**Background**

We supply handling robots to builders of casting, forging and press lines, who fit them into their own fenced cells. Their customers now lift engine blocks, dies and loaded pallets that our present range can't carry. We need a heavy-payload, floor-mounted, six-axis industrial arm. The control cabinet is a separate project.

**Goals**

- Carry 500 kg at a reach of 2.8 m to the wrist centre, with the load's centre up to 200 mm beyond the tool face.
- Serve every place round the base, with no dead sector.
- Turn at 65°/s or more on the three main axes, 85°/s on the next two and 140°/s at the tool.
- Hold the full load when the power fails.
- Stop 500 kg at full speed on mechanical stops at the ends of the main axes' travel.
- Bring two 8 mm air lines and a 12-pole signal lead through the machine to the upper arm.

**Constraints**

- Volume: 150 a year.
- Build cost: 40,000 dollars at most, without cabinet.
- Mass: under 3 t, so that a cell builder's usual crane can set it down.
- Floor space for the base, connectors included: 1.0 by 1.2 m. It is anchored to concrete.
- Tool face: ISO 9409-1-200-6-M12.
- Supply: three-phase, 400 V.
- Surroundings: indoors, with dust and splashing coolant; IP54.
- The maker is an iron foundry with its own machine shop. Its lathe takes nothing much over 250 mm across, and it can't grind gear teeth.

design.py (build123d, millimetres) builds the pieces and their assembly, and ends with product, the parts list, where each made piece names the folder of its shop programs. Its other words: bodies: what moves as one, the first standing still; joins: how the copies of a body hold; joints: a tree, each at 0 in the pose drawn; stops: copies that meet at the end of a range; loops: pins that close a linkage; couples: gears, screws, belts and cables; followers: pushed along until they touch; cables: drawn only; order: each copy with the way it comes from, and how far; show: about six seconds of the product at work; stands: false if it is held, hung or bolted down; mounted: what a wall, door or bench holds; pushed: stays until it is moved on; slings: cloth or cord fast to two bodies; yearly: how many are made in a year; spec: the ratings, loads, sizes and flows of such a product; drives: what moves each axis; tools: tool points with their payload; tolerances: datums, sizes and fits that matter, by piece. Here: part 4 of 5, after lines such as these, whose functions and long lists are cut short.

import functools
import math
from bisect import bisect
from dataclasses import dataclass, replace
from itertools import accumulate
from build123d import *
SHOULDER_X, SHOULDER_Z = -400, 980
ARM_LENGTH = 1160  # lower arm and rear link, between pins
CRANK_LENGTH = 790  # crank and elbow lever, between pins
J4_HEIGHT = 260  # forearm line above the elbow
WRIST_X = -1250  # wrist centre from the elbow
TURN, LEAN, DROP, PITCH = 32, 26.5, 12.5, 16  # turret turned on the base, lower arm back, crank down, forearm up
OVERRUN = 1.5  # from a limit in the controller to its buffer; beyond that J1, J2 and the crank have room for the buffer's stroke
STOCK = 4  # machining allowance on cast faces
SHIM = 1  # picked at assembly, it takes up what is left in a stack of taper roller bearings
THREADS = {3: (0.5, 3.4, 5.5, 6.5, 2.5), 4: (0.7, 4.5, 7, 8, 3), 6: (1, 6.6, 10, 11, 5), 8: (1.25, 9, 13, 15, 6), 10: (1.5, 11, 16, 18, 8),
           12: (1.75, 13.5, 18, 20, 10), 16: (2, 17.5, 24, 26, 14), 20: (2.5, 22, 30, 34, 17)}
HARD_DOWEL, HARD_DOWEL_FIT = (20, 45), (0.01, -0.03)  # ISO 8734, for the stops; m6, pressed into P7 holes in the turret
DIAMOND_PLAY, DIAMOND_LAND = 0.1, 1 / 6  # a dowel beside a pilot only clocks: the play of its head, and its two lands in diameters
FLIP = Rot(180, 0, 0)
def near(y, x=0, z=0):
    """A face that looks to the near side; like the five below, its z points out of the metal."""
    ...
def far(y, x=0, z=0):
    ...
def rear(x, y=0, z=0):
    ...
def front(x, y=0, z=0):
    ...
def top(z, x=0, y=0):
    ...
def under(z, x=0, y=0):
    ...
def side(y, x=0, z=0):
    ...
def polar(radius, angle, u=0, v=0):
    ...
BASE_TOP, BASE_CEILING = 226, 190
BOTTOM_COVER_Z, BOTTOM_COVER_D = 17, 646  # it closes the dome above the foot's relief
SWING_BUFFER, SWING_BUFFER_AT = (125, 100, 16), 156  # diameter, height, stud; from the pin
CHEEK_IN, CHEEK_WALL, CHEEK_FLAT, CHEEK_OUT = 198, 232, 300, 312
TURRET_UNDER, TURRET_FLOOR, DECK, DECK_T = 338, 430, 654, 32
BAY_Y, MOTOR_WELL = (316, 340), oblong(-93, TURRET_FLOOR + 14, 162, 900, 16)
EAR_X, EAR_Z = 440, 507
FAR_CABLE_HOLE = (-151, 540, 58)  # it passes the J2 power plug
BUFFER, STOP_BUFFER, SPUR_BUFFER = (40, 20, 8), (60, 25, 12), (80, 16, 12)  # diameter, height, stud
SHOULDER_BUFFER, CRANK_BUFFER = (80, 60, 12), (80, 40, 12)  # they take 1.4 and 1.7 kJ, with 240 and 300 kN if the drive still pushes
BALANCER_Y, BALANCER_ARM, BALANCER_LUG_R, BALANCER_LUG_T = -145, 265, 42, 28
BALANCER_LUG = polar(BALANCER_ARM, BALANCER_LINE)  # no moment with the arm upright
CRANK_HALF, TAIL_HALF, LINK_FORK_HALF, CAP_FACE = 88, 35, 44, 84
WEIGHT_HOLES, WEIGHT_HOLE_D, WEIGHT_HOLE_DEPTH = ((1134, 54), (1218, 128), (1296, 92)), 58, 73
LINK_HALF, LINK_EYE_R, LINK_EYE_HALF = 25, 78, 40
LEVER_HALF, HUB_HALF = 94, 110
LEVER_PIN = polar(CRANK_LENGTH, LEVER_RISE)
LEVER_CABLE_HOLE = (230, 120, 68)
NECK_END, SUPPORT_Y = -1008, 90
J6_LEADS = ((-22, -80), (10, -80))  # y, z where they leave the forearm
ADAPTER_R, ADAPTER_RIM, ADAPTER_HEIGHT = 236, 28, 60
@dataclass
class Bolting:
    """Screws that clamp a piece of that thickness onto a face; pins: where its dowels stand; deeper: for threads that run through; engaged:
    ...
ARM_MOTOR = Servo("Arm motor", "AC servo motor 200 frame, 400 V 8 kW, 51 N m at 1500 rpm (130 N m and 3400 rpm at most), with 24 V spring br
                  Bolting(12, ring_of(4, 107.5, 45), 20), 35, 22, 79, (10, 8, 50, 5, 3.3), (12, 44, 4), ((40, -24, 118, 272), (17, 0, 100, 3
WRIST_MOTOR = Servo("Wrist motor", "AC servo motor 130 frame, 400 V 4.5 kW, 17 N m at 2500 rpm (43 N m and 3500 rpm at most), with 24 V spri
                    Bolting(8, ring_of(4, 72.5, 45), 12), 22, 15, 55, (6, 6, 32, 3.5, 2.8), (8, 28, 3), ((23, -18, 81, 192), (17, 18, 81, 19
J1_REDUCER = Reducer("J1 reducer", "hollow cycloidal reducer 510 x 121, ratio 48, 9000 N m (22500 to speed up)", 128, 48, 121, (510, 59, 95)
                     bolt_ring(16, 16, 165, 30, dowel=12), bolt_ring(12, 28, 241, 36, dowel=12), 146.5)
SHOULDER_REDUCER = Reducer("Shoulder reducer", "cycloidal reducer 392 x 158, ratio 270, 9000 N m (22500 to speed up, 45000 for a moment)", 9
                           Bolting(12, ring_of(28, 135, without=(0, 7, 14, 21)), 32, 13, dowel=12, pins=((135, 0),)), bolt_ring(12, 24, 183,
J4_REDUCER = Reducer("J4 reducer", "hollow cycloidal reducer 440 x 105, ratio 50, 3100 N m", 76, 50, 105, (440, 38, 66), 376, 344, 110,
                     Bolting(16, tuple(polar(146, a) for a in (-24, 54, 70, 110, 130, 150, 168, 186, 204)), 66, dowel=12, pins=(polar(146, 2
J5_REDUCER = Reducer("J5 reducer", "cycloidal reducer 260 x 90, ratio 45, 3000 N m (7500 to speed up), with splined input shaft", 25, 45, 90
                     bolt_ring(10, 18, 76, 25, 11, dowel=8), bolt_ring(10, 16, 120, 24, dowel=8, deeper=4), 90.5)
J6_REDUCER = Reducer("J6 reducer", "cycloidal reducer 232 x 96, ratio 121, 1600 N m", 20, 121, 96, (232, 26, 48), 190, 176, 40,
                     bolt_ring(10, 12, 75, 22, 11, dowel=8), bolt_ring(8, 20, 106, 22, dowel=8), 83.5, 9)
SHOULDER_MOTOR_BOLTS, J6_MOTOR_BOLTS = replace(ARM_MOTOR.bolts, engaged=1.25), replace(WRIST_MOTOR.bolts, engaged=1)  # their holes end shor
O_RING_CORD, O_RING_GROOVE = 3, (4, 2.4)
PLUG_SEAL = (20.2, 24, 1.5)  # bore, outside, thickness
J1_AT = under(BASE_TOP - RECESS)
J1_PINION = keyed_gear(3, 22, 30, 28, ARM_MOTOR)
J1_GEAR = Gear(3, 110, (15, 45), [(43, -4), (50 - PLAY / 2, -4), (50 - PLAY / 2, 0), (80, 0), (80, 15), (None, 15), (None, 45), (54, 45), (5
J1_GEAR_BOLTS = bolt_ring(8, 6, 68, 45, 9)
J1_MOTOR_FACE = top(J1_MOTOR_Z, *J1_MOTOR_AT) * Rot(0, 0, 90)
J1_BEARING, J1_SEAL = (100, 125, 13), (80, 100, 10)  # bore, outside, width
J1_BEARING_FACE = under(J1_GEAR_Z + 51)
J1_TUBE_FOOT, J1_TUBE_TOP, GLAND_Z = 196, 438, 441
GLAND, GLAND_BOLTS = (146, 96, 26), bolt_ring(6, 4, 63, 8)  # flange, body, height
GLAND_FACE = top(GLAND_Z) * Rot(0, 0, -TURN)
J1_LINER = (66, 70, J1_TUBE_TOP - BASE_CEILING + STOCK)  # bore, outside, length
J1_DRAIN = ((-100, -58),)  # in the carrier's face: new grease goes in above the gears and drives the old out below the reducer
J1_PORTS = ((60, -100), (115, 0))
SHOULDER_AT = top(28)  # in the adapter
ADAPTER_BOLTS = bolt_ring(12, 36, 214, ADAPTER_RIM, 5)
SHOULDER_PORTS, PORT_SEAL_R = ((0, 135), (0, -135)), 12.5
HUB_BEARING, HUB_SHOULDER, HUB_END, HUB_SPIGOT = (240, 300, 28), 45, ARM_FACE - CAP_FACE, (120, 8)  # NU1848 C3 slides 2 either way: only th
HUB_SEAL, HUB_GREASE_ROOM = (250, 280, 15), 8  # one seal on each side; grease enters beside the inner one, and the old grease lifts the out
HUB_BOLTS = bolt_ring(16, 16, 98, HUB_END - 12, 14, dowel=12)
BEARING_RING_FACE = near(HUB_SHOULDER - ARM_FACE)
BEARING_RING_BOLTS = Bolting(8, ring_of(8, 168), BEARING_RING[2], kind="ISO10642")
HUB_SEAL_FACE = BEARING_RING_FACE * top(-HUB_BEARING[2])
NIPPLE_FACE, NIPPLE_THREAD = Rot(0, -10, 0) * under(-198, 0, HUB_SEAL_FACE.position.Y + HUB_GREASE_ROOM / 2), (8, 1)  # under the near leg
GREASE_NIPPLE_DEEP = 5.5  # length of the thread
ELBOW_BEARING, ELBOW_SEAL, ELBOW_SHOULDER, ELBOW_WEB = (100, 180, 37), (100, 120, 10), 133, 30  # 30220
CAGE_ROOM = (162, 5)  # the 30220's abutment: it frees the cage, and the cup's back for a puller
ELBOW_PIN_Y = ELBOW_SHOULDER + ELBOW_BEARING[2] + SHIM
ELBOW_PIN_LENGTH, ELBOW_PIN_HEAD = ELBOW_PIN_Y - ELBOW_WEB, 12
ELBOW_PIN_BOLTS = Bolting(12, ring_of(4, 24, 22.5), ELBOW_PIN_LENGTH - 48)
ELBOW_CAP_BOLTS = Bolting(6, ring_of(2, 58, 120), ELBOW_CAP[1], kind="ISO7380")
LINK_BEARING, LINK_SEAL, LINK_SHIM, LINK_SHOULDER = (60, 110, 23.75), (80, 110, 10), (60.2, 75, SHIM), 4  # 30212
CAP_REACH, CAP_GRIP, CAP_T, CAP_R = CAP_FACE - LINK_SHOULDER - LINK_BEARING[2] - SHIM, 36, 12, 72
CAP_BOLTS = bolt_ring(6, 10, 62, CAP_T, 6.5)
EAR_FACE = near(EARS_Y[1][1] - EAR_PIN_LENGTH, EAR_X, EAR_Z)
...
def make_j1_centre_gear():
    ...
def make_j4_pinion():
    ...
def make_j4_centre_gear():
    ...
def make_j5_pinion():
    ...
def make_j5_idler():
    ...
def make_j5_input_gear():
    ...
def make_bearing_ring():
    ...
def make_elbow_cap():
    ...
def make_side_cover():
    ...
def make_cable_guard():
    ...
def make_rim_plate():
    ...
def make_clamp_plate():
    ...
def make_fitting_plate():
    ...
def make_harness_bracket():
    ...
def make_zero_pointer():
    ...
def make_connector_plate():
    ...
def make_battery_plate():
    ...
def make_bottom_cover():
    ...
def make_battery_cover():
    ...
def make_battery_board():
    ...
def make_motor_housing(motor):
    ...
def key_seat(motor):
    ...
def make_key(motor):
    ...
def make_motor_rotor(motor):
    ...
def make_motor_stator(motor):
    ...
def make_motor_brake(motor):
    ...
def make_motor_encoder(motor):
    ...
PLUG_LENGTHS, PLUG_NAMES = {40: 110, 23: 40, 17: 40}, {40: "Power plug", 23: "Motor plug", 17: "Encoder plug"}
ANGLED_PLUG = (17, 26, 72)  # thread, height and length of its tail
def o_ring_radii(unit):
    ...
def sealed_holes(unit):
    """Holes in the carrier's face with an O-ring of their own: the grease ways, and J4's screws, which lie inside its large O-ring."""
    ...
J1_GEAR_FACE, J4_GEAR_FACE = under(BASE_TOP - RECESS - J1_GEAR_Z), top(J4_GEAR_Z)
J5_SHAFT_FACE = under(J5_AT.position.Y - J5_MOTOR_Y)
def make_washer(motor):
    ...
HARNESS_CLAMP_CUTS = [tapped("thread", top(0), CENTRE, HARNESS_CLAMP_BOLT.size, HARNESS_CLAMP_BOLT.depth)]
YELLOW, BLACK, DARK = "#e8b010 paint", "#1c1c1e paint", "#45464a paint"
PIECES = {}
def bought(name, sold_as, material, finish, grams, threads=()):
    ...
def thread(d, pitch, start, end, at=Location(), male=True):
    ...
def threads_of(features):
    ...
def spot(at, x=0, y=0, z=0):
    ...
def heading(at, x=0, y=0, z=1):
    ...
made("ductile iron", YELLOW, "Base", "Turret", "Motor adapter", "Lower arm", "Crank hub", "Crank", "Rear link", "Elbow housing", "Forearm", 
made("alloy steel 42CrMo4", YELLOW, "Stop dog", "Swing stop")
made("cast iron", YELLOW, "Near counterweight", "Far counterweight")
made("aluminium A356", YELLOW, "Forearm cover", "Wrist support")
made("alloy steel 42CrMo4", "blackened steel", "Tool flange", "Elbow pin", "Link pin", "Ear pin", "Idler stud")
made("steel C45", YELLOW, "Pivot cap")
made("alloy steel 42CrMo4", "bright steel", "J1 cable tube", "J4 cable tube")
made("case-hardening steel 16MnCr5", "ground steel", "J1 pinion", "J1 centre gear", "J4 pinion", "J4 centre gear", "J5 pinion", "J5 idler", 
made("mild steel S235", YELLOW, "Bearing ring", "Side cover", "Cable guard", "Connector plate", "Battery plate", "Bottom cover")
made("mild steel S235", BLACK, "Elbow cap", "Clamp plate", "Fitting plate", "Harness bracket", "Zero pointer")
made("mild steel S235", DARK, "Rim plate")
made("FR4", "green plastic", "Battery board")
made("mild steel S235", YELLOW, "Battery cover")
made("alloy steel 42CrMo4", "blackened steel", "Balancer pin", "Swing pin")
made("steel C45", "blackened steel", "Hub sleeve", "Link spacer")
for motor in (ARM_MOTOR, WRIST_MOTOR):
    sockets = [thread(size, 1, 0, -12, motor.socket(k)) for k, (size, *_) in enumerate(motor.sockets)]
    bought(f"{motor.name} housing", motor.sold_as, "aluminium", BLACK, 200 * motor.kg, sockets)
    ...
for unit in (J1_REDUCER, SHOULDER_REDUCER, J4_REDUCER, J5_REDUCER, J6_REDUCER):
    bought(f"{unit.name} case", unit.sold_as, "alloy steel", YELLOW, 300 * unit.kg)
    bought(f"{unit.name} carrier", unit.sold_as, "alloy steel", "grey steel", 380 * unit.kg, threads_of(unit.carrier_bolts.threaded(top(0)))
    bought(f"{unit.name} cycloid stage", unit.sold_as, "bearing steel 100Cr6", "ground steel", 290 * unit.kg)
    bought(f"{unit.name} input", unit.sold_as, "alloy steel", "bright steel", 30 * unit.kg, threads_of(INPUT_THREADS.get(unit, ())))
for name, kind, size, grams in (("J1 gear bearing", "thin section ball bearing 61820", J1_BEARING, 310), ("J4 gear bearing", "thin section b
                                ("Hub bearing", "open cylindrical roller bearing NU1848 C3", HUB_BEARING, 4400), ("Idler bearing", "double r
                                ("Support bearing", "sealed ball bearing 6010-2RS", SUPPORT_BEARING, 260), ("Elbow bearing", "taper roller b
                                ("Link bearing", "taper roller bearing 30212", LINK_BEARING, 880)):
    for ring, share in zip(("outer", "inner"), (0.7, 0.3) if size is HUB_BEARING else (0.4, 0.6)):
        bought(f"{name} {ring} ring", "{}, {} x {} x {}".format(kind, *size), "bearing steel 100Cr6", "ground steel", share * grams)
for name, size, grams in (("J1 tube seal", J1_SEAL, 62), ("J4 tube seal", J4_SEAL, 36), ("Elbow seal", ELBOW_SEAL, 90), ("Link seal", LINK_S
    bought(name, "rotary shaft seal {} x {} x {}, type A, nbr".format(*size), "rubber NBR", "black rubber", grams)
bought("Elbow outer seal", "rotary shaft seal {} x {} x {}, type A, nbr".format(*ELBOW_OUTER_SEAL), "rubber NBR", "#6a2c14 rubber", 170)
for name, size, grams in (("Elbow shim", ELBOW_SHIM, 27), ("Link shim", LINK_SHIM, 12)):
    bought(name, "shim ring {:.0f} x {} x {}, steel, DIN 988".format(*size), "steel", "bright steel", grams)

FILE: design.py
for name, size, grams in (("Lug bearing", LUG_BEARING, 300), ("Eye bearing", EYE_BEARING, 530)):
    for ring in ("outer", "inner"):
        bought(f"{name} {ring} ring", "sealed spherical plain bearing GEH{0} with PTFE fabric, maintenance-free, {0} x {1} x {2}".format(*size), "bearing steel 100Cr6", "ground steel", grams / 2)
bought("Plug seal", "flat sealing ring DIN 7603 {:.0f} x {} x {}, copper, for M20".format(*PLUG_SEAL), "copper", "copper", 2)
bought("Earth washer", "toothed contact washer M6, {} x {} x {}".format(*EARTH_WASHER), "spring steel", "zinc steel", 1)
PIECES["Earth nut"], PIECES["Panel nut"] = {"bought": "ISO4032 M6"}, {"bought": "ISO4035 M16x1.5"}

BALANCER = "twin-tube nitrogen balancer cylinder, pulling gas spring 50 / 28, stroke 368, 1.32 l, 21.6 kN at 160 bar rising to 35 kN, with charging valve and clipped rod bellows"
bought("Balancer cylinder", BALANCER, "steel", BLACK, 10700)
bought("Balancer rod", BALANCER, "steel", "chrome", 3900)
bought("Balancer bellows", BALANCER, "rubber NBR", "black rubber", 220)
bought("Power plug", "keyed circular motor plug M40, 600 V 70 A", "zinc", BLACK, 380, [thread(40, 1, -10, 0, male=False)])
bought("Motor plug", "keyed circular motor plug M23, 600 V 30 A", "zinc", BLACK, 90, [thread(23, 1, -10, 0, male=False)])
bought("Encoder plug", "keyed circular encoder plug M17, 8 poles, 60 V 3 A", "zinc", BLACK, 50, [thread(17, 1, -10, 0, male=False)])
bought("Angled encoder plug", "keyed circular encoder plug M17, angled, 8 poles, 60 V 3 A", "zinc", BLACK, 90, [thread(17, 1, -10, 0, male=False)])
bought("Power coupler", "keyed in-line cable plug and socket M17, 7 poles, 630 V 20 A (30 A peak)", "zinc", "nickel", 80)
bought("Encoder coupler", "keyed in-line cable plug and socket M12, 8 poles, 30 V 2 A", "zinc", "nickel", 40)
bought("Base socket", "heavy-duty power socket 24 B, coded, 9 poles 690 V 70 A, 24 poles 500 V 25 A and earth, in a bulkhead housing IP65 with gasket and two locking levers", "aluminium", "grey paint", 380)
bought("Signal socket", "heavy-duty signal socket 16 B, coded, 72 poles 250 V 10 A, in a bulkhead housing IP65 with gasket and two locking levers", "aluminium", "grey paint", 290)
bought("Drain union", "push-in fitting M16x1.5 for 12 mm tube, with sealing ring", "brass", "nickel", 40, [thread(*PANEL_THREAD, 0, -12)])
bought("Drain port", "bulkhead fitting M16x1.5 for 12 mm tube, with screw cap", "brass", "nickel", 55, [thread(*PANEL_THREAD, 0, -18)])
bought("Earth lug", "crimp ring terminal M6 for 6 mm2, DIN 46234", "copper", "tin", 3)
bought("Tool socket", "circular panel socket M16, 12 poles, 24 V 2 A", "brass", "nickel", 70, [thread(*PANEL_THREAD, 0, -18)])
bought("Air union", "push-in bulkhead fitting M16x1.5 for 8 mm tube", "brass", "nickel", 40, [thread(*PANEL_THREAD, 0, -18)])
bought("Earth stud", "earthing stud M6", "brass", "brass", 12, [thread(6, 1, 0, -16)])
bought("Board standoff", f"hexagon standoff M3 x {STANDOFF}, male and female", "brass", "brass", 5, [thread(3, 0.5, 0, -4), thread(3, 0.5, STANDOFF, STANDOFF - 8, male=False)])
bought("Grease plug", "screw plug DIN908 M20x1.5, steel, hexagon socket 10", "steel", "zinc steel", 42, [thread(*PORT_THREAD, 0, -14)])
bought("Taper plug", "taper screw plug DIN906 M10x1, steel, hexagon socket 5", "steel", "zinc steel", 4, [thread(*PLUG_THREAD, 0, -8)])
bought("Grease nipple", "grease nipple M8x1, DIN 71412 A, straight", "zinc steel", "zinc steel", 4.4, [thread(*NIPPLE_THREAD, -GREASE_NIPPLE_DEEP, 0)])
bought("Hardened dowel", "hardened dowel pin {} m6 x {}, steel, ISO 8734".format(*HARD_DOWEL), "hardened steel, 60 HRC", "ground steel", 110)
bought("Swing buffer", "solid polyurethane stop buffer {} x {} M{}, 95 Shore A, between steel plates, one stud".format(*SWING_BUFFER), "TPU", "black rubber", 2900, [thread(SWING_BUFFER[2], 2, 0, -14)])
for name, (d, height, stud), grams in (("Buffer", BUFFER, 55), ("Stop buffer", STOP_BUFFER, 160), ("Spur buffer", SPUR_BUFFER, 270), ("Crank buffer", CRANK_BUFFER, 360), ("Shoulder buffer", SHOULDER_BUFFER, 480)):
    bought(name, f"solid polyurethane stop buffer {d} x {height} M{stud}, 95 Shore A, one stud", "TPU", "black rubber", grams, [thread(stud, THREADS[stud][0], 0, -14)])
bought("Grommet", "slit rubber grommet 36 for a hole of 50", "rubber NBR", "black rubber", 22)
for name, size, grams in (("Lead bush", LEAD_BUSH, 10), ("Turret bush", TURRET_BUSH, 34), ("Lever bush", LEVER_BUSH, 26)):
    bought(name, "slit rubber cable bush {} for a hole of {}".format(*size), "rubber NBR", "black rubber", grams)
bought("Blanking plug", "rubber hole plug 92", "rubber NBR", "black rubber", 60)
bought("Harness clamp", "hinged stand-off cable clamp 42, M6", "PA6", "black plastic", 40, threads_of(HARNESS_CLAMP_CUTS))
for name, size, grams in (("Trunk clamp", TRUNK_CLAMP, 60), ("Elbow clamp", ELBOW_CLAMP, 40), ("Neck clamp", NECK_CLAMP, 28), ("Turret clamp", TURRET_CLAMP, 45), ("Leg clamp", LEG_CLAMP, 30)):
    bought(name, f"hinged stand-off cable clamp {size[0]}, stud M8", "PA6", "black plastic", grams, [thread(8, 1.25, 0, 12)])
bought("Coupler clamp", "hinged twin stand-off cable clip 22 and 16, stud M8", "PA6", "black plastic", 25, [thread(8, 1.25, 0, 12)])
bought("Saddle clip", "two-hole saddle clip 20 for cable conduit", "steel", "zinc steel", 16)
bought("Harness gland", "split multi-cable gland for 16 lines, with strain relief, IP65", "PA6", "black plastic", 260)
for name, size, grams in (("J1 liner", J1_LINER, 110), ("J4 liner", J4_LINER, 45)):
    bought(name, "slit cable protection sleeve {} x {} x {} with bell mouth and barb".format(*size), "HDPE", "white plastic", grams)

# ---------------------------------------------------------------- where the links stand
BASE, TURRET, SHOULDER = Rot(0, 0, -TURN), Location(), Pos(SHOULDER_X, 0, SHOULDER_Z)
LOWER_ARM, CRANK_ARM = SHOULDER * Rot(0, LEAN, 0), SHOULDER * Rot(0, DROP, 0)
LINK = Pos((CRANK_ARM * Pos(CRANK_LENGTH, 0, 0)).position) * Rot(0, LEAN, 0)
ELBOW = Pos((LOWER_ARM * top(ARM_LENGTH)).position) * Rot(0, PITCH, 0)
FOREARM = ELBOW * top(J4_HEIGHT)
WRIST = FOREARM * Pos(WRIST_X, 0, 0)
LUG_EYE, EAR_EYE = (LOWER_ARM * near(BALANCER_Y, *BALANCER_LUG)).position, Vector(EAR_X, BALANCER_Y, EAR_Z)
BALANCER_LENGTH = (EAR_EYE - LUG_EYE).length
BALANCER_SLOPE = Rot(0, math.degrees(math.atan2(LUG_EYE.Z - EAR_Z, EAR_X - LUG_EYE.X)), 0)


def meshed(at, gear, other_at, other):
    """The place of a gear, turned until its teeth fall into the other's gaps."""
    there, back = (at.inverse() * other_at).position, (other_at.inverse() * at).position
    sense = Vector(heading(at)).dot(Vector(heading(other_at)))
    return at * Rot(0, 0, math.degrees(math.atan2(there.Y, there.X) + (sense * math.atan2(back.Y, back.X) * other.teeth + math.pi) / gear.teeth))


J1_GEAR_AT, J4_GEAR_AT, J5_GEAR_AT = J1_AT * J1_GEAR_FACE, FOREARM * J4_AT * J4_GEAR_FACE, WRIST * J5_AT * J5_SHAFT_FACE
J1_ROTOR_AT = meshed(J1_MOTOR_FACE, J1_PINION, J1_GEAR_AT, J1_GEAR)
J4_ROTOR_AT = meshed(ELBOW * J4_MOTOR_FACE, J4_PINION, J4_GEAR_AT, J4_GEAR)
J5_IDLER_AT = meshed(FOREARM * IDLER_FACE * top(IDLER_COLLAR), J5_IDLER, J5_GEAR_AT, J5_GEAR)
J5_ROTOR_AT = meshed(FOREARM * J5_MOTOR_FACE, J5_PINION, J5_IDLER_AT, J5_IDLER)
J2_ADAPTER, J3_ADAPTER = SHOULDER * far(CHEEK_OUT), SHOULDER * near(-CHEEK_OUT)
MOTOR_FACES = {"J1": J1_MOTOR_FACE, "J2": J2_ADAPTER * top(ADAPTER_HEIGHT), "J3": J3_ADAPTER * top(ADAPTER_HEIGHT), "J4": ELBOW * J4_MOTOR_FACE,
               "J5": FOREARM * J5_MOTOR_FACE, "J6": WRIST * J6_MOTOR_FACE}

# ---------------------------------------------------------------- assembly: each call stands its copies on their links and gives its step
# Cap screws are class 12.9, the others 10.9; all go in with medium threadlocker. Covers and plates sit on flange sealant.
PLACES, BODIES, JOINS, MOTORS, REDUCERS = {}, {"base": []}, [], {}, {}
SCREW_NAMES = {"ISO4762": "cap screw", "ISO7380": "button screw", "ISO10642": "countersunk screw"}


def stand(piece, body, *places, pressed=None, by="press"):
    there = PLACES.setdefault(piece, [])
    names = [f"{piece}-{len(there) + k + 1}" for k in range(len(places))]
    there += places
    BODIES.setdefault(body, []).extend(names)
    JOINS.extend([name, pressed, by] for name in names if pressed)
    return names


def step(names, at, travel):
    """The copies come along the z of a face; from behind it if travel is negative."""
    return {"put": names, "from": heading(at, z=travel), "travel": abs(travel)}


def fit(piece, body, at, travel, pressed=None, by="press"):
    return step(stand(piece, body, at, pressed=pressed, by=by), at, travel)


def fit_each(piece, body, at, points, travel, pressed=None):
    return step(stand(piece, body, *[at * Pos(*p) for p in points], pressed=pressed), at, travel)


def group(name, steps, at, travel):
    return [{"group": name, "steps": steps}, step(["@" + name], at, travel)]


def screws(bolts, body, at, travel=0, painted=False):
    name = f"{'painted ' * painted}{SCREW_NAMES[bolts.kind]}".capitalize() + f" M{bolts.size}x{bolts.length}"
    PIECES[name] = {"bought": f"{bolts.kind} M{bolts.size}x{bolts.length}", "finish": YELLOW if painted else "zinc steel" if bolts.kind == "ISO7380" else "blackened steel"}
    return fit_each(name, body, at * top(bolts.grip), bolts.points, travel + bolts.sunk + bolts.length + 10)


def dowels(bolts, body, at, travel, pressed):
    if bolts.dowel == HARD_DOWEL[0]:
        return fit_each("Hardened dowel", body, at * top(-HARD_DOWEL[1] / 2), bolts.pins, travel, pressed)
    d, length = bolts.dowel, 2 * bolts.dowel + 4
    if len(bolts.pins) == 1:
        (u, v), name = bolts.pins[0], f"Diamond dowel {d}x{length}"
        bought(name, f"hardened and ground diamond dowel pin {d} x {length}, steel, shank p6, relieved head {d - DIAMOND_PLAY:g}", "hardened steel, 60 HRC", "ground steel", 0.005 * d ** 2 * length)
        return fit(name, body, at * Pos(u, v) * Rot(0, 0, math.degrees(math.atan2(v, u))) * Rot(180 * (travel < 0), 0, 0), abs(travel), pressed)
    PIECES[f"Dowel {d}x{length}"] = {"bought": f"ISO2338 {d}x{length}"}
    return fit_each(f"Dowel {d}x{length}", body, at * top(-length / 2), bolts.pins, travel, pressed)


def o_ring(radius, body, at, travel):
    """Into a groove of the face at, which is open toward where it comes from."""
    size = f"{2 * radius - O_RING_CORD:g}x{O_RING_CORD}"
    PIECES[f"O ring {size}"] = {"bought": f"ORING {size}", "material": "rubber NBR"}
    return fit(f"O ring {size}", body, at * top(-math.copysign(O_RING_GROOVE[1] / 2, travel)), travel)


def bearing(name, outer, inner, at, travel):
    """outer and inner: each ring's body, and the copy that it is pressed into or onto."""
    return step([copy for ring, (body, seat) in (("outer", outer), ("inner", inner)) for copy in stand(f"{name} {ring} ring", body, at, pressed=seat)], at, travel)

def reducer(axis, unit, carrier, case, sun):
    """A reducer on the bench with its O-rings and dowels; carrier, case and sun: each one's body and place."""
    parts = [copy for part, where in (("carrier", carrier), ("cycloid stage", carrier), ("case", case), ("input", sun)) for copy in stand(f"{unit.name} {part}", *where)]
    REDUCERS[axis] = [parts[3], parts[1 if unit in (J1_REDUCER, J6_REDUCER) else 2]]
    on_carrier, on_case = o_ring_radii(unit)
    flange = case[0], case[1] * unit.case_face
    return [{"put": parts}, o_ring(on_carrier, *carrier, 20), *[o_ring(PORT_SEAL_R, carrier[0], carrier[1] * Pos(*p), 20) for p in sealed_holes(unit)],
            dowels(unit.carrier_bolts, *carrier, 30, parts[0]), o_ring(on_case, *flange, -60), dowels(unit.case_bolts, *flange, -70, parts[2])]


def servo(axis, motor, body, rotor_at):
    """A motor on the bench with its O-ring and key."""
    at, rotor = MOTOR_FACES[axis], f"{axis} rotor"
    parts = [copy for part in ("housing", "stator", "brake", "encoder") for copy in stand(f"{motor.name} {part}", body, at)] + stand(f"{motor.name} rotor", rotor, rotor_at)
    MOTORS[axis] = [parts[1], parts[4]]
    return [{"put": parts}, o_ring(motor.pilot / 2 + 3.5, body, at, -motor.reach - 10), fit(f"{motor.name} key", rotor, rotor_at * key_seat(motor), 100, parts[4])]


def end_washer(motor, body, end):
    return [fit(f"{motor.name} washer", body, end * top(1), 20), screws(motor.end_screw, body, end)]


def keyed(gear, motor, body, at):
    return [fit(gear, body, at, -motor.reach), *end_washer(motor, body, at * under(-motor.reach))]


def plug_place(axis, motor, k):
    """The angled plug on the far shoulder motor is turned round, to point rearward too."""
    return MOTOR_FACES[axis] * motor.socket(k) * Rot(0, 0, 180 * (axis == "J2"))


def plugs(axis, motor, body):
    return [fit("Angled encoder plug" if k and motor is ARM_MOTOR else PLUG_NAMES[size], body, plug_place(axis, motor, k), 15) for k, (size, *_) in enumerate(motor.sockets)]


def earthed(body, at):
    return [fit("Earth washer", body, at, 20), fit("Earth lug", body, at * top(EARTH_WASHER[2]), 20), screws(EARTH_SCREW, body, at)]


def screwed(piece, bolts, body, at, painted=False):
    return [fit(piece, body, at, 40), screws(bolts, body, at, painted=painted)]


def grease_plugs(at, points):
    return [fit_each("Plug seal", "turret", at, points, 30), fit_each("Grease plug", "turret", at * top(PLUG_SEAL[2]), points, 40)]


def through_panel(piece, body, at, thick, points):
    return [fit_each(piece, body, at * top(thick), points, 30), fit_each("Panel nut", body, at * top(-PANEL_NUT[2]), points, -30)]


def base_steps():
    swing = BASE * SWING_FACE
    return [{"put": stand("Base", "base", BASE)}, fit("J1 cable tube", "base", BASE * top(J1_TUBE_FOOT), 50, "Base-1"),
            fit("J1 liner", "base", BASE * under(BASE_CEILING - STOCK), J1_TUBE_TOP, "J1 cable tube-1", by="snap"), fit("Trunk clamp", "base", BASE * TRUNK_CLAMP_FACE * FLIP, -BASE_TOP),
            fit_each("Drain union", "base", BASE * DRAIN_FACE, J1_DRAIN, BASE_TOP), *earthed("base", BASE * BASE_EARTH),
            *[fit("Swing buffer", "base", BASE * at, 20) for at in SWING_BUFFER_FACES], fit("Swing stop", "swing stop", swing, 80), fit("Swing pin", "base", swing, 140, "Base-1")]


def base_cover_steps():
    at, cell = BASE * CONNECTOR_FACE, BASE * BATTERY_FACE
    outside, board, earth = at * top(CONNECTOR_BOLTS.thick), cell * under(-STANDOFF, BOARD_AT), at * under(0, *EARTH_STUD[0])
    return [*group("connector plate", [
        {"put": stand("Connector plate", "base", at)},
        *through_panel("Air union", "base", at, CONNECTOR_BOLTS.thick, AIR_INLETS), *through_panel("Drain port", "base", at, CONNECTOR_BOLTS.thick, DRAIN_PORT),
        fit_each("Earth stud", "base", outside, EARTH_STUD, 30), fit("Earth washer", "base", earth, 30), fit("Earth nut", "base", earth * top(EARTH_WASHER[2]), 30),
        *[s for name, p, bolts in zip(("Base socket", "Signal socket"), SOCKETS, SOCKET_BOLTS) for s in screwed(name, bolts, "base", outside * Pos(*p))],
    ], at, 80), screws(CONNECTOR_BOLTS, "base", at), *group("battery plate", [
        {"put": stand("Battery plate", "base", cell)},
        fit_each("Board standoff", "base", board * top(-STANDOFF), BOARD_HOLES, 40), fit("Battery board", "base", board * under(BOARD[2]), -40), screws(Bolting(3, BOARD_HOLES, BOARD[2]), "base", board),
    ], cell, 80), screws(CONNECTOR_BOLTS, "base", cell), *screwed("Battery cover", CELL_COVER_BOLTS, "base", cell * CELL_COVER_FACE),
        *screwed("Bottom cover", BOTTOM_COVER_BOLTS, "base", BASE * BOTTOM_COVER_FACE)]


def turret_steps():
    return [*group("turret", [
        {"put": stand("Turret", "turret", TURRET)},
        dowels(DOG_BOLTS, "turret", DOG_FACE, 30, "Turret-1"), dowels(STOP_BOLTS, "turret", STOP_FACE, 30, "Turret-1"),
        fit("J1 tube seal", "turret", J1_BEARING_FACE * top(-J1_BEARING[2] - J1_SEAL[2] - 3), 150, "Turret-1"),
        *group("J1 reducer", [
            *reducer("J1", J1_REDUCER, ("base", BASE * J1_AT), ("turret", J1_AT), ("J1 centre gear", J1_AT)),
            fit("J1 centre gear", "J1 centre gear", J1_GEAR_AT, 30), screws(J1_GEAR_BOLTS, "J1 centre gear", J1_GEAR_AT),
            bearing("J1 gear bearing", ("turret", None), ("J1 centre gear", "J1 centre gear-1"), J1_BEARING_FACE * FLIP, 30),
        ], J1_AT, 150),
        screws(J1_REDUCER.case_bolts, "turret", J1_AT * J1_REDUCER.case_face, painted=True),
        *screwed("Stop dog", DOG_BOLTS, "turret", DOG_FACE, painted=True),
    ], TURRET, 260),
        screws(J1_REDUCER.carrier_bolts, "base", BASE * J1_AT, BASE_CEILING),
        *grease_plugs(top(TURRET_FLOOR - 2), J1_PORTS), *screwed("Harness gland", GLAND_BOLTS, "turret", GLAND_FACE),
        *group("J1 motor", [*servo("J1", ARM_MOTOR, "turret", J1_ROTOR_AT), *keyed("J1 pinion", ARM_MOTOR, "J1 rotor", J1_ROTOR_AT)], J1_MOTOR_FACE, 900),
        screws(ARM_MOTOR.bolts, "turret", J1_MOTOR_FACE, ARM_MOTOR.length), *plugs("J1", ARM_MOTOR, "turret"),
        *screwed("Stop block", STOP_BOLTS, "turret", STOP_FACE, painted=True),
        *[fit("Crank buffer", "turret", STOP_FACE * at, 40) for at in BUFFER_FACES],
        *[fit(name, "turret", at, 40) for name, at in zip(("Spur buffer", "Shoulder buffer"), SPUR_BUFFER_FACES)],
        {"put": stand("Turret clamp", "turret", TURRET_CLAMP_FACE), "path": [[0, -60, 0], [0, 0, 600]]}]


def shoulder_drive_steps(axis, body, case_at, adapter):
    at = adapter * SHOULDER_AT
    return [*group(f"{axis} reducer", reducer(axis, SHOULDER_REDUCER, ("turret", at), (body, case_at), (f"{axis} rotor", at)), at, 200),
            screws(SHOULDER_REDUCER.case_bolts, body, case_at * SHOULDER_REDUCER.case_face, 120),
            fit("Motor adapter", "turret", adapter, 60), screws(ADAPTER_BOLTS, "turret", adapter, painted=True), screws(SHOULDER_REDUCER.carrier_bolts, "turret", at, painted=True),
            *group(f"{axis} motor", servo(axis, ARM_MOTOR, "turret", MOTOR_FACES[axis]), at, 120), screws(SHOULDER_MOTOR_BOLTS, "turret", MOTOR_FACES[axis], ARM_MOTOR.length),
            *grease_plugs(MOTOR_FACES[axis], SHOULDER_PORTS), *plugs(axis, ARM_MOTOR, "turret")]


def shoulder_steps():
    hub, lug, rod = CRANK_ARM * HUB_IN_CRANK, Pos(LUG_EYE) * BALANCER_SLOPE, Pos(EAR_EYE) * BALANCER_SLOPE
    pin = lug * near(-CLEVIS_WIDTH / 2)
    return [*group("lower arm and crank", [
        {"put": stand("Lower arm", "lower arm", LOWER_ARM)},
        bearing("Lug bearing", ("lower arm", "Lower arm-1"), ("balancer", None), lug * near(0), 60),
        fit("Stop buffer", "lower arm", LOWER_ARM * ARM_BUFFER_FACE, 40), fit("Shoulder buffer", "lower arm", LOWER_ARM * HORN_BUFFER_FACE, 40),
        *earthed("lower arm", LOWER_ARM * ARM_EARTH), fit("Leg clamp", "lower arm", LOWER_ARM * LEG_CLAMP_FACE, -30), fit("Grease nipple", "lower arm", LOWER_ARM * NIPPLE_FACE, 30),
        step([*stand("Balancer cylinder", "balancer", lug), *stand("Balancer rod", "balancer rod", rod), *stand("Balancer bellows", "balancer rod", rod * rear(0), pressed="Balancer rod-1")], lug * rear(0), 120),
        fit("Balancer pin", "balancer", pin, 100), *end_washer(ARM_MOTOR, "balancer", pin * under(-LUG_PIN[1])),
        bearing("Eye bearing", ("balancer rod", "Balancer rod-1"), ("turret", None), rod * near(0), 60),
        fit("Hub seal", "lower arm", LOWER_ARM * HUB_SEAL_FACE * top(-HUB_GREASE_ROOM - HUB_SEAL[2]), 100, "Lower arm-1"),
        bearing("Hub bearing", ("lower arm", "Lower arm-1"), ("crank", "Crank hub-1"), LOWER_ARM * BEARING_RING_FACE * FLIP, -80),
        *screwed("Bearing ring", BEARING_RING_BOLTS, "lower arm", LOWER_ARM * BEARING_RING_FACE), fit("Hub seal", "lower arm", LOWER_ARM * BEARING_RING_FACE, 40, "Bearing ring-1"),
        fit("Crank hub", "crank", hub, -150), dowels(HUB_BOLTS, "crank", hub * HUB_JOINT, -40, "Crank hub-1"),
        fit("Hub sleeve", "crank", hub * top(HUB_SHOULDER + HUB_BEARING[2]), 70, "Crank hub-1"),
        {"put": stand("Crank", "crank", CRANK_ARM), "path": [[0, 20, 0], [700, 0, -300]]}, screws(HUB_BOLTS, "crank", hub * HUB_JOINT),
    ], TURRET * Rot(0, -20, 0), 900),
        *shoulder_drive_steps("J2", "lower arm", LOWER_ARM * J2_AT, J2_ADAPTER), *shoulder_drive_steps("J3", "crank", hub * under(-SHOULDER_REDUCER.flange[2]), J3_ADAPTER),
        fit("Ear pin", "turret", EAR_FACE, -100), screws(EAR_BOLTS, "turret", EAR_FACE)]


LINK_PINS, LINK_FORKS = {"crank": "Link pin-1", "elbow": "Link pin-2"}, {"crank": "Crank-1", "elbow": "Elbow housing-1"}


def link_pivot_steps(body, at):
    """The pin is pressed through cone, spacer and cone, against a sleeve in the fork's far bore; each cap slides onto it, and its screws draw it into the fork."""
    steps = [fit("Link pin", body, at * near(0), 200)]
    for face in (at * near(-CAP_FACE), at * far(CAP_FACE)):
        steps += [fit("Link shim", body, face * top(-CAP_REACH - SHIM), 80), fit("Pivot cap", body, face, 80, LINK_FORKS[body]), screws(CAP_BOLTS, body, face, painted=True)]
    return steps


def link_eye_steps(body, at):
    first, second = (bearing("Link bearing", ("link", "Rear link-1"), (body, LINK_PINS[body]), at * side(way * LINK_SHOULDER), 60) for way in (-1, 1))
    return [first, fit("Link spacer", body, at * far(0), 60), second]


def elbow_pin_steps(k, seat, at):
    """The cone is pressed onto its pin, over the shim, on the bench; the three then slide into cup and housing."""
    return [*group(f"elbow pin {k}", [
        {"put": stand("Elbow pin", "elbow", at)}, fit("Elbow shim", "elbow", at * top(-SHIM), -170), fit("Elbow bearing inner ring", "elbow", seat, -170, f"Elbow pin-{k}"),
    ], at, 170), screws(ELBOW_PIN_BOLTS, "elbow", at * top(-ELBOW_PIN_LENGTH), 70),
        fit("Elbow outer seal", "lower arm", at * under(ELBOW_PIN_HEAD - 0.5), -40, "Lower arm-1"), *screwed("Elbow cap", ELBOW_CAP_BOLTS, "elbow", at * top(ELBOW_PIN_HEAD))]


def linkage_steps():
    eyes = [(body, LINK * top(z)) for body, z in (("crank", 0), ("elbow", ARM_LENGTH))]
    forks = [LOWER_ARM * side(way * ELBOW_SHOULDER, 0, ARM_LENGTH) for way in (-1, 1)]
    pins = [ELBOW * side(way * ELBOW_PIN_Y) for way in (-1, 1)]
    return [*group("rear link", [
        {"put": stand("Rear link", "link", LINK)},
        *[s for body, at in eyes for s in link_eye_steps(body, at)],
        *[fit("Link seal", "link", at * side(way * LINK_EYE_HALF) * FLIP, -30, "Rear link-1") for _, at in eyes for way in (-1, 1)],
    ], LINK, 300), *link_pivot_steps("crank", CRANK_ARM * Pos(CRANK_LENGTH, 0, 0)),
        *[fit("Elbow seal", "lower arm", at * top(-CAGE_ROOM[1] - ELBOW_SEAL[2] - 1), 100, "Lower arm-1") for at in forks],
        fit("Elbow housing", "elbow", ELBOW, 400),
        {"put": stand("Elbow clamp", "elbow", ELBOW * ELBOW_CLAMP_FACE), "path": [spot(Rot(0, PITCH, 0), *move) for move in ((0, -14, 0), (40, 0, 140), (90, 0, 0), (0, 300, 0))]},
        *[fit("Elbow bearing outer ring", "lower arm", at, 80, "Lower arm-1") for at in forks],
        *[s for k, (seat, at) in enumerate(zip(forks, pins), 1) for s in elbow_pin_steps(k, seat, at)],
        *link_pivot_steps("elbow", ELBOW * Pos(LEVER_PIN[0], 0, LEVER_PIN[1])), fit("Buffer", "elbow", ELBOW * LEVER_BUFFER_FACE, 40)]


def counterweight_steps():
    return [s for name, way in (("Near", -1), ("Far", 1)) for s in (step(stand(f"{name} counterweight", "crank", CRANK_ARM), side(way), 80),
                                                                    screws(weight_bolts(way), "crank", CRANK_ARM * side(way * TAIL_HALF), WEIGHT_HOLE_DEPTH))]


def wrist_steps():
    j5, j6 = WRIST * J5_AT, WRIST * J6_AT
    return [{"put": stand("Wrist housing", "wrist", WRIST)},
            *group("J6 reducer", reducer("J6", J6_REDUCER, ("flange", j6), ("wrist", j6), ("J6 rotor", j6)), j6, 80), screws(J6_REDUCER.case_bolts, "wrist", j6 * J6_REDUCER.case_face, painted=True),
            *screwed("Tool flange", J6_REDUCER.carrier_bolts, "flange", j6),
            *group("J6 motor", servo("J6", WRIST_MOTOR, "wrist", MOTOR_FACES["J6"] * Rot(0, 0, 180)), j6, -400), screws(J6_MOTOR_BOLTS, "wrist", MOTOR_FACES["J6"], WRIST_MOTOR.length),
            *plugs("J6", WRIST_MOTOR, "wrist"), *[fit("Taper plug", "wrist", WRIST * at, 30) for at in J6_PORTS],
            *group("J5 reducer", reducer("J5", J5_REDUCER, ("forearm", j5), ("wrist", j5), ("J5 input gear", j5)), j5, 80), screws(J5_REDUCER.case_bolts, "wrist", j5 * J5_REDUCER.case_face, painted=True)]


def forearm_steps():
    j4, support, stud = FOREARM * J4_AT, FOREARM * SUPPORT_FACE, FOREARM * IDLER_FACE

    def through_the_side(*moves):
        return [[travel * v for v in heading(FOREARM * at)] for at, travel in (*moves, (RAMP_FACE, 220))]

    return [fit("J4 tube seal", "elbow", ELBOW * J4_BEARING_FACE * top(-J4_BEARING[2] - J4_SEAL[2] - 3), 100, "Elbow housing-1"), *group("forearm", [
        {"put": stand("Forearm", "forearm", FOREARM)}, {"put": stand("Neck clamp", "forearm", FOREARM * NECK_CLAMP_FACE), "path": through_the_side((near(0), 85), (front(0), 230), (near(0), 60))},
        {"put": stand("Coupler clamp", "forearm", FOREARM * COUPLER_CLAMP_FACE * Rot(0, 0, 90)), "path": through_the_side((near(0), 14), (top(0), 80), (near(0), 41), (front(0), 67))},
        *group("J5 motor", servo("J5", WRIST_MOTOR, "forearm", J5_ROTOR_AT), MOTOR_FACES["J5"], 360), screws(WRIST_MOTOR.bolts, "forearm", MOTOR_FACES["J5"], WRIST_MOTOR.length),
        *[{"put": plug["put"], "path": through_the_side((rear(0), 25), (near(0), 86))} for plug in plugs("J5", WRIST_MOTOR, "forearm")],
        fit_each("Lead bush", "forearm", FOREARM * front(NECK_END - 0.5), [(-y, z) for y, z in J6_LEADS], 30, "Forearm-1"),
        *[{"put": stand(name, "forearm", FOREARM * front(COUPLER_X, y, z), pressed="Coupler clamp-1", by="clamp"), "path": through_the_side((rear(0), 50), (top(0), -z), (near(0), 80 + y), (front(0), 96))}
          for name, (y, z) in zip(("Power coupler", "Encoder coupler"), J6_LEADS)],
        *group("wrist", wrist_steps(), support, 120), screws(J5_REDUCER.carrier_bolts, "forearm", WRIST * J5_AT, 30),
        dowels(SUPPORT_BOLTS, "forearm", support, 40, "Forearm-1"),
        *group("wrist support", [{"put": stand("Wrist support", "forearm", support)}, bearing("Support bearing", ("forearm", None), ("wrist", None), support, -30)], support, 60),
        screws(SUPPORT_BOLTS, "forearm", support, painted=True),
        fit("J5 input gear", "J5 input gear", J5_GEAR_AT, -WRIST_MOTOR.reach), *end_washer(ARM_MOTOR, "J5 input gear", J5_GEAR_AT * SPLINE_END),
        *keyed("J5 pinion", WRIST_MOTOR, "J5 rotor", J5_ROTOR_AT), fit("Idler stud", "forearm", stud, 70, "Forearm-1"),
        *group("J5 idler", [{"put": stand("J5 idler", "J5 idler", J5_IDLER_AT)}, bearing("Idler bearing", ("J5 idler", "J5 idler-1"), ("forearm", None), J5_IDLER_AT, 30)], stud, 50),
        *end_washer(WRIST_MOTOR, "forearm", stud * top(IDLER_COLLAR + IDLER_BEARING[2] - 1)),
        *screwed("Forearm cover", COVER_BOLTS, "forearm", FOREARM * COVER_FACE, painted=True), *[fit("Taper plug", "forearm", FOREARM * at, 30) for at in J5_PORTS],
        fit("J4 cable tube", "forearm", FOREARM * rear(J4_TUBE_FOOT), 100, "Forearm-1"),
        *group("J4 reducer", [
            *reducer("J4", J4_REDUCER, ("elbow", j4), ("forearm", j4), ("J4 centre gear", j4)),
            fit("J4 centre gear", "J4 centre gear", J4_GEAR_AT, 30), screws(J4_GEAR_BOLTS, "J4 centre gear", J4_GEAR_AT),
            bearing("J4 gear bearing", ("elbow", None), ("J4 centre gear", "J4 centre gear-1"), ELBOW * J4_BEARING_FACE * FLIP, 30),
        ], j4, 220), screws(J4_REDUCER.case_bolts, "forearm", j4 * J4_REDUCER.case_face, painted=True),
    ], j4, -150), fit("J4 liner", "forearm", FOREARM * rear(J4_TUBE_TOP), 230, "J4 cable tube-1", by="snap"),
        screws(J4_REDUCER.carrier_bolts, "elbow", j4), *[fit("Taper plug", "elbow", ELBOW * at, 30) for at in J4_PORTS],
        fit("Harness bracket", "elbow", ELBOW * BRACKET_FACE, 300), screws(BRACKET_BOLTS, "elbow", ELBOW * BRACKET_FACE),
        *group("J4 motor", [*servo("J4", WRIST_MOTOR, "elbow", J4_ROTOR_AT), *keyed("J4 pinion", WRIST_MOTOR, "J4 rotor", J4_ROTOR_AT)], j4, 500),
        screws(WRIST_MOTOR.bolts, "elbow", MOTOR_FACES["J4"], WRIST_MOTOR.length), *plugs("J4", WRIST_MOTOR, "elbow")]


def closing_steps():
    clamp, fittings = LOWER_ARM * CLAMP_FACE, ELBOW * FITTING_FACE
    return [fit("Blanking plug", "forearm", FOREARM * RAMP_FACE, 40, "Forearm-1"),
            *screwed("Zero pointer", POINTER_BOLTS, "elbow", ELBOW * POINTER_FACE), *screwed("Saddle clip", SADDLE_BOLTS, "elbow", ELBOW * SADDLE_FACE),
            screws(DRUM_LUG_SCREW, "elbow", ELBOW * DRUM_LUG_FACE, painted=True),
            fit("Turret bush", "turret", far(BAY_Y[1], *FAR_CABLE_HOLE[:2]), 30, "Turret-1"), fit("Lever bush", "elbow", ELBOW * far(LEVER_HALF, *LEVER_CABLE_HOLE[:2]), 30, "Elbow housing-1"),
            *group("fitting plate", [{"put": stand("Fitting plate", "elbow", fittings)}, *through_panel("Air union", "elbow", fittings, FITTING_BOLTS.thick, AIR_OUTLETS),
                                     *through_panel("Tool socket", "elbow", fittings, FITTING_BOLTS.thick, TOOL_SOCKET)], fittings, 50), screws(FITTING_BOLTS, "elbow", fittings),
            *group("harness clamp", [{"put": stand("Clamp plate", "lower arm", clamp)}, fit("Harness clamp", "lower arm", clamp * Pos(*HARNESS_CLAMP_BOLT.points[0]), -20),
                                     screws(HARNESS_CLAMP_BOLT, "lower arm", clamp)], clamp, 120), screws(CLAMP_BOLTS, "lower arm", clamp),
            *screwed("Side cover", SIDE_COVER_BOLTS, "turret", SIDE_COVER_FACE, painted=True), fit("Grommet", "turret", SIDE_COVER_FACE * Pos(*GROMMET_AT), 30, "Side cover-1"),
            *screwed("Cable guard", GUARD_BOLTS, "turret", GUARD_FACE, painted=True), *[s for at in RIM_FACES for s in screwed("Rim plate", RIM_BOLTS, "turret", at)],
            *base_cover_steps()]


ORDER = [*base_steps(), *turret_steps(), *shoulder_steps(), *linkage_steps(), *forearm_steps(), *counterweight_steps(), *closing_steps()]


# ---------------------------------------------------------------- harness
def run(body, frame, *stations):
    """Stations (x, y, z, and the way that the leads head) on one link."""
    return [(body, Vector(spot(frame, *s[:3])), Vector(heading(frame, *s[3:]))) for s in stations]


def strand(stations, u, v):
    """One lead of a bundle, which keeps its place (u, v) in it without twisting."""
    across, before = stations[0][2].cross(Vector(0, 0, 1)).normalized(), stations[0][2]
    laid = []
    for body, point, way in stations:
        across, before = across - (before + way) * (across.dot(way) / (1 + before.dot(way))), way
        laid.append((body, point + across * u + across.cross(way) * v, way))
    return laid


def lead(d, finish, *runs):
    return {"d": d, "finish": finish, "through": [[body, [round(c, 1) for c in point], [round(c, 3) for c in way]] for stations in runs for body, point, way in stations]}


def behind_plate(u, v, depth):
    return run("base", BASE * CONNECTOR_FACE, (u, v, -depth, 0, 0, -1))


def from_socket(k, u, v):
    return behind_plate(SOCKETS[k][0] + u, SOCKETS[k][1] + v, SOCKET_DEPTH - CONNECTOR_BOLTS.thick)


def to_plug(axis, body, motor, k):
    _, height, tail = ANGLED_PLUG
    if k and motor is ARM_MOTOR:
        return run(body, plug_place(axis, motor, k), (tail + 32, 0, height + 36, 0, 0, -1), (tail, 0, height, -1, 0, 0))
    return run(body, plug_place(axis, motor, k), (0, 0, PLUG_LENGTHS[motor.sockets[k][0]], 0, 0, -1))


def at_lug(body, at, way):
    return run(body, at * top(EARTH_WASHER[2]), (EARTH_LUG[3], 0, 3, way, 0, 0))


def in_clamp(body, at, clamp):
    return run(body, at, *[(0, way * clamp[2] / 2, -clamp[3], 0, 1, 0) for way in (-1, 1)])

def in_trunk(line, k=0):
    return strand(TRUNK, *polar(*TRUNK_PLACES[line][k]))


def coil(start, end, turns):
    """Stations at each quarter turn round x, from one (x, radius) to another."""
    count = 4 * turns
    rings = [[a + (b - a) * k / count for a, b in zip(start, end)] for k in range(count)]
    return [(x, *polar(r, 90 * k), (end[0] - start[0]) / (2 * math.pi * turns), *polar(r, 90 * k + 90)) for k, (x, r) in enumerate(rings)]


ORANGE, GREEN, GREY, BLUE, EARTH = "#d9701e rubber", "#1f7a48 rubber", "#a9abb0 rubber", "#2f6fc0 rubber", "#9bb52a rubber"
# From its clamp the trunk lies in a slack loop on the bottom cover before it rises: 1.15 m to the gland, so J1 twists it by 160 degrees a metre.
TRUNK_Z, TRUNK_LOOP_Z = BASE_CEILING - STOCK - TRUNK_CLAMP[3], BOTTOM_COVER_Z + TRUNK_CLAMP[0] / 2 + 1
TRUNK = [*run("base", BASE, *[(0, TRUNK_CLAMP_X + ahead, TRUNK_Z, 0, -1, 0) for ahead in (110, -12)], (-105, 95, 64, -8, -2, -2), (-215, -40, TRUNK_LOOP_Z, 0, -1, 0),
              (-100, -215, TRUNK_LOOP_Z, 1, 0, 0), (0, -120, TRUNK_LOOP_Z, 0, 1, 0), (0, 0, BASE_CEILING - 20, 0, 0, 1)),
         *run("turret", TURRET, (0, 0, GLAND_Z - 2, 0, 0, 1), (0, 0, GLAND_Z + GLAND[2], 0, 0, 1))]
# The conduit is 10 longer than the straight line between its clamps, and J2 bends it by 75 degrees each way.
OVER_J2 = [*in_clamp("turret", TURRET_CLAMP_FACE, TURRET_CLAMP), *run("turret", SHOULDER, (0, CONDUIT_Y - 30, 0, -1, 0, 4)), *in_clamp("lower arm", LOWER_ARM * LEG_CLAMP_FACE, LEG_CLAMP)]
# Between its clamps in lower arm and elbow housing the bundle lies in an S across the arm: it pays out 300, and the elbow draws 140 at full reach.
ELBOW_SLACK = ((-96, -101, 440, 0, 0, 1), (-150, 0, 512, -2, 5, 0), (-200, 112, 588, 0, 0, 1), (-180, 0, 662, 1, -6, 0), (-156, -112, 738, 0, 0, 1), (-140, -50, 822, 0, 3, 2))
IN_THE_FORK = [*run("lower arm", LOWER_ARM, (-140, 0, 920, 0, 0, 1)), *run("elbow", ELBOW, (-108, 0, 20, 0, 0, 1))]
UP_THE_ARM = [*OVER_J2, *run("lower arm", LOWER_ARM, (-100, 10, 320, 0, -1, 0), (-96, -101, 402, 0, 0, 1), *ELBOW_SLACK), *IN_THE_FORK,
              *run("elbow", ELBOW, *[(ELBOW_CLAMP_AT[0], 0, ELBOW_CLAMP_AT[1] + rise, 0, 0, 1) for rise in (-12, 12)])]
# Behind the J4 tube the wrist's leads lie in two slack turns in the forearm's root: 1.7 m from clamp to clamp, 180 degrees a metre.
THROUGH_J4 = [*UP_THE_ARM, *run("elbow", ELBOW, (-68, 0, 204, 0, 0, 1), (-124, 0, J4_HEIGHT, -1, 0, 0)),
              *run("forearm", FOREARM, (J4_TUBE_FOOT - 10, 0, 0, -1, 0, 0), (-412, 36, -44, -1, 6, -3), *coil((-428, 104), (NECK_CLAMP_AT[0] - 10, NECK_CLAMP_AT[1] - NECK_CLAMP[3]), 2)),
              *in_clamp("forearm", FOREARM * NECK_CLAMP_FACE, NECK_CLAMP), *run("forearm", FOREARM, (-630, 42, 62, -3, -2, 0))]
ON_THE_BRACKET = [*run("elbow", ELBOW, (-26, -16, 168, 1, 0, 0)), *run("elbow", ELBOW * SADDLE_FACE, *[(0, way * 10, SADDLE[0] / 2, 0, 1, 0) for way in (-1, 1)])]
INTO_THE_LEVER = [*UP_THE_ARM, *run("elbow", ELBOW, (-24, 34, 196, 5, 1, 2), (BRACKET_TIE[0], 32, BRACKET_TIE[1], 1, 0, 0), (200, 120, 232, 1, 2, -0.3), (LEVER_CABLE_HOLE[0], 166, 176, 0, 0, -1),
                                    (LEVER_CABLE_HOLE[0], 100, LEVER_CABLE_HOLE[1], 0, -1, 0), (310, 10, 120, 1, 0, 0))]
J5_SLACK = ((-1050, -46, 0, 1), (-1050, 60, 0, 1), (-1082, 92, -1, 0), (-1114, 60, 0, -1), (-1114, -92, 0, -1), (-1178, -158, -1, 0))  # x, z and heading: a loop that pays out 270 as the wrist pitches up
TURRET_RUNS = {
    "J1": run("turret", TURRET, (100, 30, 545, 3, 1, 0), (340, 160, 650, 0, 0, 1)),
    "J2": run("turret", TURRET, (-110, 90, 545, -2, 3, 0), *[(FAR_CABLE_HOLE[0], y, FAR_CABLE_HOLE[1], 0, 1, 0) for y in (CHEEK_IN, BAY_Y[1] + 6)], (-222, 424, 586, -4, 2, 4), (-282, 470, 672, -2, 3, 3), (-340, 586, 696, -2, 4, 0)),
    "J3": run("turret", TURRET, (35, -125, 535, 1, -4, 0), (54, -280, 533, 0, -1, 0), (54, -312, 533, 0, -1, 0), (-10, -390, 574, -9, -7, 4), (-310, -565, 668, -8, -5, 2)),
}
J3_ENCODER_LOOP = run("turret", TURRET, (-404, -640, 738, 0, -2, 3), (-350, -696, 772, 4, -3, 3))  # it follows the power lead up to its plug
# Supply rails, through the two base sockets; the controller cabinet holds their breakers and fuses:
#   400 V three-phase, one drive for each motor: J1, J2, J3 19 A (48 A peak) in orange leads of 4 x 4 mm2; J4, J5, J6 9 A (23 A peak) in grey (J6: black) leads of 4 x 1.5 mm2.
#   24 V 8 A from the cabinet's brake outputs: a pair in each power lead. The cabinet's two-channel stop circuit cuts the drives and this rail, and the springs close the brakes.
#   5 V 0.3 A from each drive: encoder, its serial line and the winding's thermistor, in the green (J1 to J3) and thin grey or black (J4 to J6) leads.
#   3.6 V 0.4 mA from the battery board, through the signal socket and the encoder leads: the encoders' turn counters while the cabinet is off.
#   24 V 2 A and ten signals to the tool socket. The power socket takes 18 phases and 12 brake wires in its 33 poles, the signal socket 50 wires and 6 screens in its 72.
#   Protective earth runs from the power socket to its stud, on to the base and the lower arm, and in each power lead to the motor's frame and link.
CABLES = [
    *[lead(d, (ORANGE, GREEN)[k], from_socket(k, pole, 0), in_trunk(axis, k), strand(TURRET_RUNS[axis], beside * k, 0),
           J3_ENCODER_LOOP if (axis, k) == ("J3", 1) else [], to_plug(axis, "turret", ARM_MOTOR, k))
      for axis, pole, beside in (("J1", 34, -11.5), ("J2", 19, 11.5), ("J3", -34, -11.5)) for k, (d,) in enumerate(BUNDLE[axis])],
    *[lead(d, GREY, from_socket(k, -20, 0), in_trunk("J4", k), strand(UP_THE_ARM, *place), strand(ON_THE_BRACKET, 3.5 - 8 * k, 0),
           run("elbow", ELBOW, (116 - 12 * k, -24 + 6 * k, 282 - 22 * k, 0, -1, 2), (84 - 6 * k, -44 + 8 * k, 318 - 36 * k, -1, 0, 0)), to_plug("J4", "elbow", WRIST_MOTOR, k))
      for k, (d, *place) in enumerate(BUNDLE["J4"])],
    *[lead(d, GREY, from_socket(k, 4, 0), in_trunk("J5", k), strand(THROUGH_J4, *place), to_plug("J5", "forearm", WRIST_MOTOR, k)) for k, (d, *place) in enumerate(BUNDLE["J5"])],
    *[piece for k, ((d, *place), (y, z)) in enumerate(zip(BUNDLE["J6"], J6_LEADS)) for piece in (
        lead(d, GREY, from_socket(k, -8, 0), in_trunk("J6", k), strand(THROUGH_J4, *place), run("forearm", FOREARM, (COUPLER_X, y, z, -1, 0, 0))),
        lead(d, "black rubber", run("forearm", FOREARM, (COUPLER_X - COUPLERS[k][1], y, z, -1, 0, 0), (NECK_END - 8, y, z, -1, 0, 0), *[(x, y, height, dx, 0, dz) for x, height, dx, dz in J5_SLACK]),
             to_plug("J6", "wrist", WRIST_MOTOR, k)))],
    *[lead(d, BLUE, behind_plate(*inlet, 14), in_trunk("air", k), strand(INTO_THE_LEVER, *place), run("elbow", ELBOW * FITTING_FACE, (*outlet, -14, 0, 0, 1)))
      for k, (inlet, (d, *place), outlet) in enumerate(zip(AIR_INLETS, BUNDLE["air"], AIR_OUTLETS))],
    *[lead(d, GREY, from_socket(1, 10, -10), in_trunk("tool"), strand(INTO_THE_LEVER, *place), run("elbow", ELBOW * FITTING_FACE, (*TOOL_SOCKET[0], -14, 0, 0, 1))) for d, *place in BUNDLE["tool"]],
    lead(CONDUIT_D, GREY, IN_THE_FORK), lead(CONDUIT_D, "black plastic", OVER_J2), lead(SADDLE[0], GREY, ON_THE_BRACKET),
    lead(12, "white plastic", behind_plate(*DRAIN_PORT[0], 14), run("base", BASE, (-86, 280, 132, 0, -1, 0)), run("base", BASE * DRAIN_FACE * Pos(*J1_DRAIN[0]), (0, -48, 66, 0, 1, 0), (0, 0, 18, 0, 0, -1))),
    lead(3, "#c0281e rubber", from_socket(1, -34, -10), run("base", BASE, (76, 340, 76, 0, -1, 0), (90, 240, 68, 1, -4, 0), (280, 20, 80, 4, -1, 0)),
         run("base", BASE * BATTERY_FACE, (4, -18, -24, 0, 0, 1), (17, -20, -10, 1, 0, 0), (BOARD_AT + BOARD_PLUG[0], BOARD_PLUG[1], -STANDOFF, 0, 0, -1))),
    lead(5, EARTH, from_socket(0, 48, -8), run("base", BASE * CONNECTOR_FACE, (33, -4, -42, 1, -2, 0), (*EARTH_STUD[0], -12, 0, 0, 1))),
    lead(5, EARTH, behind_plate(*EARTH_STUD[0], 12), run("base", BASE, (-60, 290, 120, 0, -3, 1)), at_lug("base", BASE * BASE_EARTH, -1)),
    *[lead(d, EARTH, at_lug("base", BASE * BASE_EARTH, 1), run("base", BASE, (-50, 290, 140, 0, 1, 0), (-40, 380, 116, 1, 0, -2)), in_trunk("earth"), strand(OVER_J2, *place), at_lug("lower arm", LOWER_ARM * ARM_EARTH, -1)) for d, *place in BUNDLE["earth"]],
]


def hinge(name, on, moves, at, limits=None, posed=0, **more):
    span = {"range": [v - posed for v in limits]} if limits else {}
    return {"name": name, "type": "hinge", "on": on, "moves": moves, "at": spot(at), "axis": heading(at), **span, **more}


def stops(joint, limits, posed, *pairs, overrun=OVERRUN):
    return [{"joint": joint, "at": limit + way * overrun - posed, "between": list(pair)} for limit, way, pair in zip(limits, (-1, 1), pairs)]


def through_reducer(follows, axis, ratio, output=None):
    return {"follows": follows, "drive": output or axis, "ratio": ratio, "between": REDUCERS[axis], "unit": True}


def through_gears(follows, drive, gear, driver, between):
    return {"follows": follows, "drive": drive, "ratio": -driver.teeth / gear.teeth, "between": between}


def drive(axis, rated, peak, speed):
    return {"joint": axis, "by": MOTORS[axis], "rated": rated, "peak": peak, "speed": speed, "brake": True}


def copies(name, piece):
    return [place * piece for place in PLACES[name]]


if __name__ == "__main__":
    assembly = Compound(children=[
        *copies("Base", make_base()),  # Base
        *copies("Turret", make_turret()),  # Turret
        *copies("Motor adapter", make_motor_adapter()),  # Motor adapter
        *copies("Lower arm", make_lower_arm()),  # Lower arm
        *copies("Crank hub", make_crank_hub()),  # Crank hub
        *copies("Crank", make_crank()),  # Crank
        *copies("Rear link", make_rear_link()),  # Rear link
        *copies("Elbow housing", make_elbow_housing()),  # Elbow housing
        *copies("Forearm", make_forearm()),  # Forearm
        *copies("Wrist housing", make_wrist_housing()),  # Wrist housing
        *copies("Stop block", make_stop_block()),  # Stop block
        *copies("Stop dog", make_stop_dog()),  # Stop dog
        *copies("Swing stop", make_swing_stop()),  # Swing stop
        *copies("Swing pin", make_swing_pin()),  # Swing pin
        *copies("Hub sleeve", make_hub_sleeve()),  # Hub sleeve
        *copies("Battery plate", make_battery_plate()),  # Battery plate
        *copies("Bottom cover", make_bottom_cover()),  # Bottom cover
        *copies("Near counterweight", make_near_counterweight()),  # Near counterweight
        *copies("Far counterweight", make_far_counterweight()),  # Far counterweight
        *copies("Forearm cover", make_forearm_cover()),  # Forearm cover
        *copies("Wrist support", make_wrist_support()),  # Wrist support
        *copies("Tool flange", make_tool_flange()),  # Tool flange
        *copies("Elbow pin", make_elbow_pin()),  # Elbow pin
        *copies("Link pin", make_link_pin()),  # Link pin
        *copies("Link spacer", make_link_spacer()),  # Link spacer
        *copies("Ear pin", make_ear_pin()),  # Ear pin
        *copies("Idler stud", make_idler_stud()),  # Idler stud
        *copies("Pivot cap", make_pivot_cap()),  # Pivot cap
        *copies("J1 cable tube", make_j1_cable_tube()),  # J1 cable tube
        *copies("J4 cable tube", make_j4_cable_tube()),  # J4 cable tube
        *copies("J1 pinion", make_j1_pinion()),  # J1 pinion
        *copies("J1 centre gear", make_j1_centre_gear()),  # J1 centre gear
        *copies("J4 pinion", make_j4_pinion()),  # J4 pinion
        *copies("J4 centre gear", make_j4_centre_gear()),  # J4 centre gear
        *copies("J5 pinion", make_j5_pinion()),  # J5 pinion
        *copies("J5 idler", make_j5_idler()),  # J5 idler
        *copies("J5 input gear", make_j5_input_gear()),  # J5 input gear
        *copies("Bearing ring", make_bearing_ring()),  # Bearing ring
        *copies("Side cover", make_side_cover()),  # Side cover
        *copies("Cable guard", make_cable_guard()),  # Cable guard
        *copies("Connector plate", make_connector_plate()),  # Connector plate
        *copies("Elbow cap", make_elbow_cap()),  # Elbow cap
        *copies("Clamp plate", make_clamp_plate()),  # Clamp plate
        *copies("Fitting plate", make_fitting_plate()),  # Fitting plate
        *copies("Harness bracket", make_harness_bracket()),  # Harness bracket
        *copies("Zero pointer", make_zero_pointer()),  # Zero pointer
        *copies("Rim plate", make_rim_plate()),  # Rim plate
        *copies("Battery board", make_battery_board()),  # Battery board
        *copies("Battery cover", make_battery_cover()),  # Battery cover
        *copies("Balancer pin", make_balancer_pin()),  # Balancer pin
        *copies("Arm motor housing", make_motor_housing(ARM_MOTOR)),  # Arm motor housing
        *copies("Arm motor stator", make_motor_stator(ARM_MOTOR)),  # Arm motor stator
        *copies("Arm motor rotor", make_motor_rotor(ARM_MOTOR)),  # Arm motor rotor
        *copies("Arm motor brake", make_motor_brake(ARM_MOTOR)),  # Arm motor brake
        *copies("Arm motor encoder", make_motor_encoder(ARM_MOTOR)),  # Arm motor encoder
        *copies("Arm motor key", make_key(ARM_MOTOR)),  # Arm motor key
        *copies("Arm motor washer", make_washer(ARM_MOTOR)),  # Arm motor washer
        *copies("Wrist motor housing", make_motor_housing(WRIST_MOTOR)),  # Wrist motor housing
        *copies("Wrist motor stator", make_motor_stator(WRIST_MOTOR)),  # Wrist motor stator
        *copies("Wrist motor rotor", make_motor_rotor(WRIST_MOTOR)),  # Wrist motor rotor
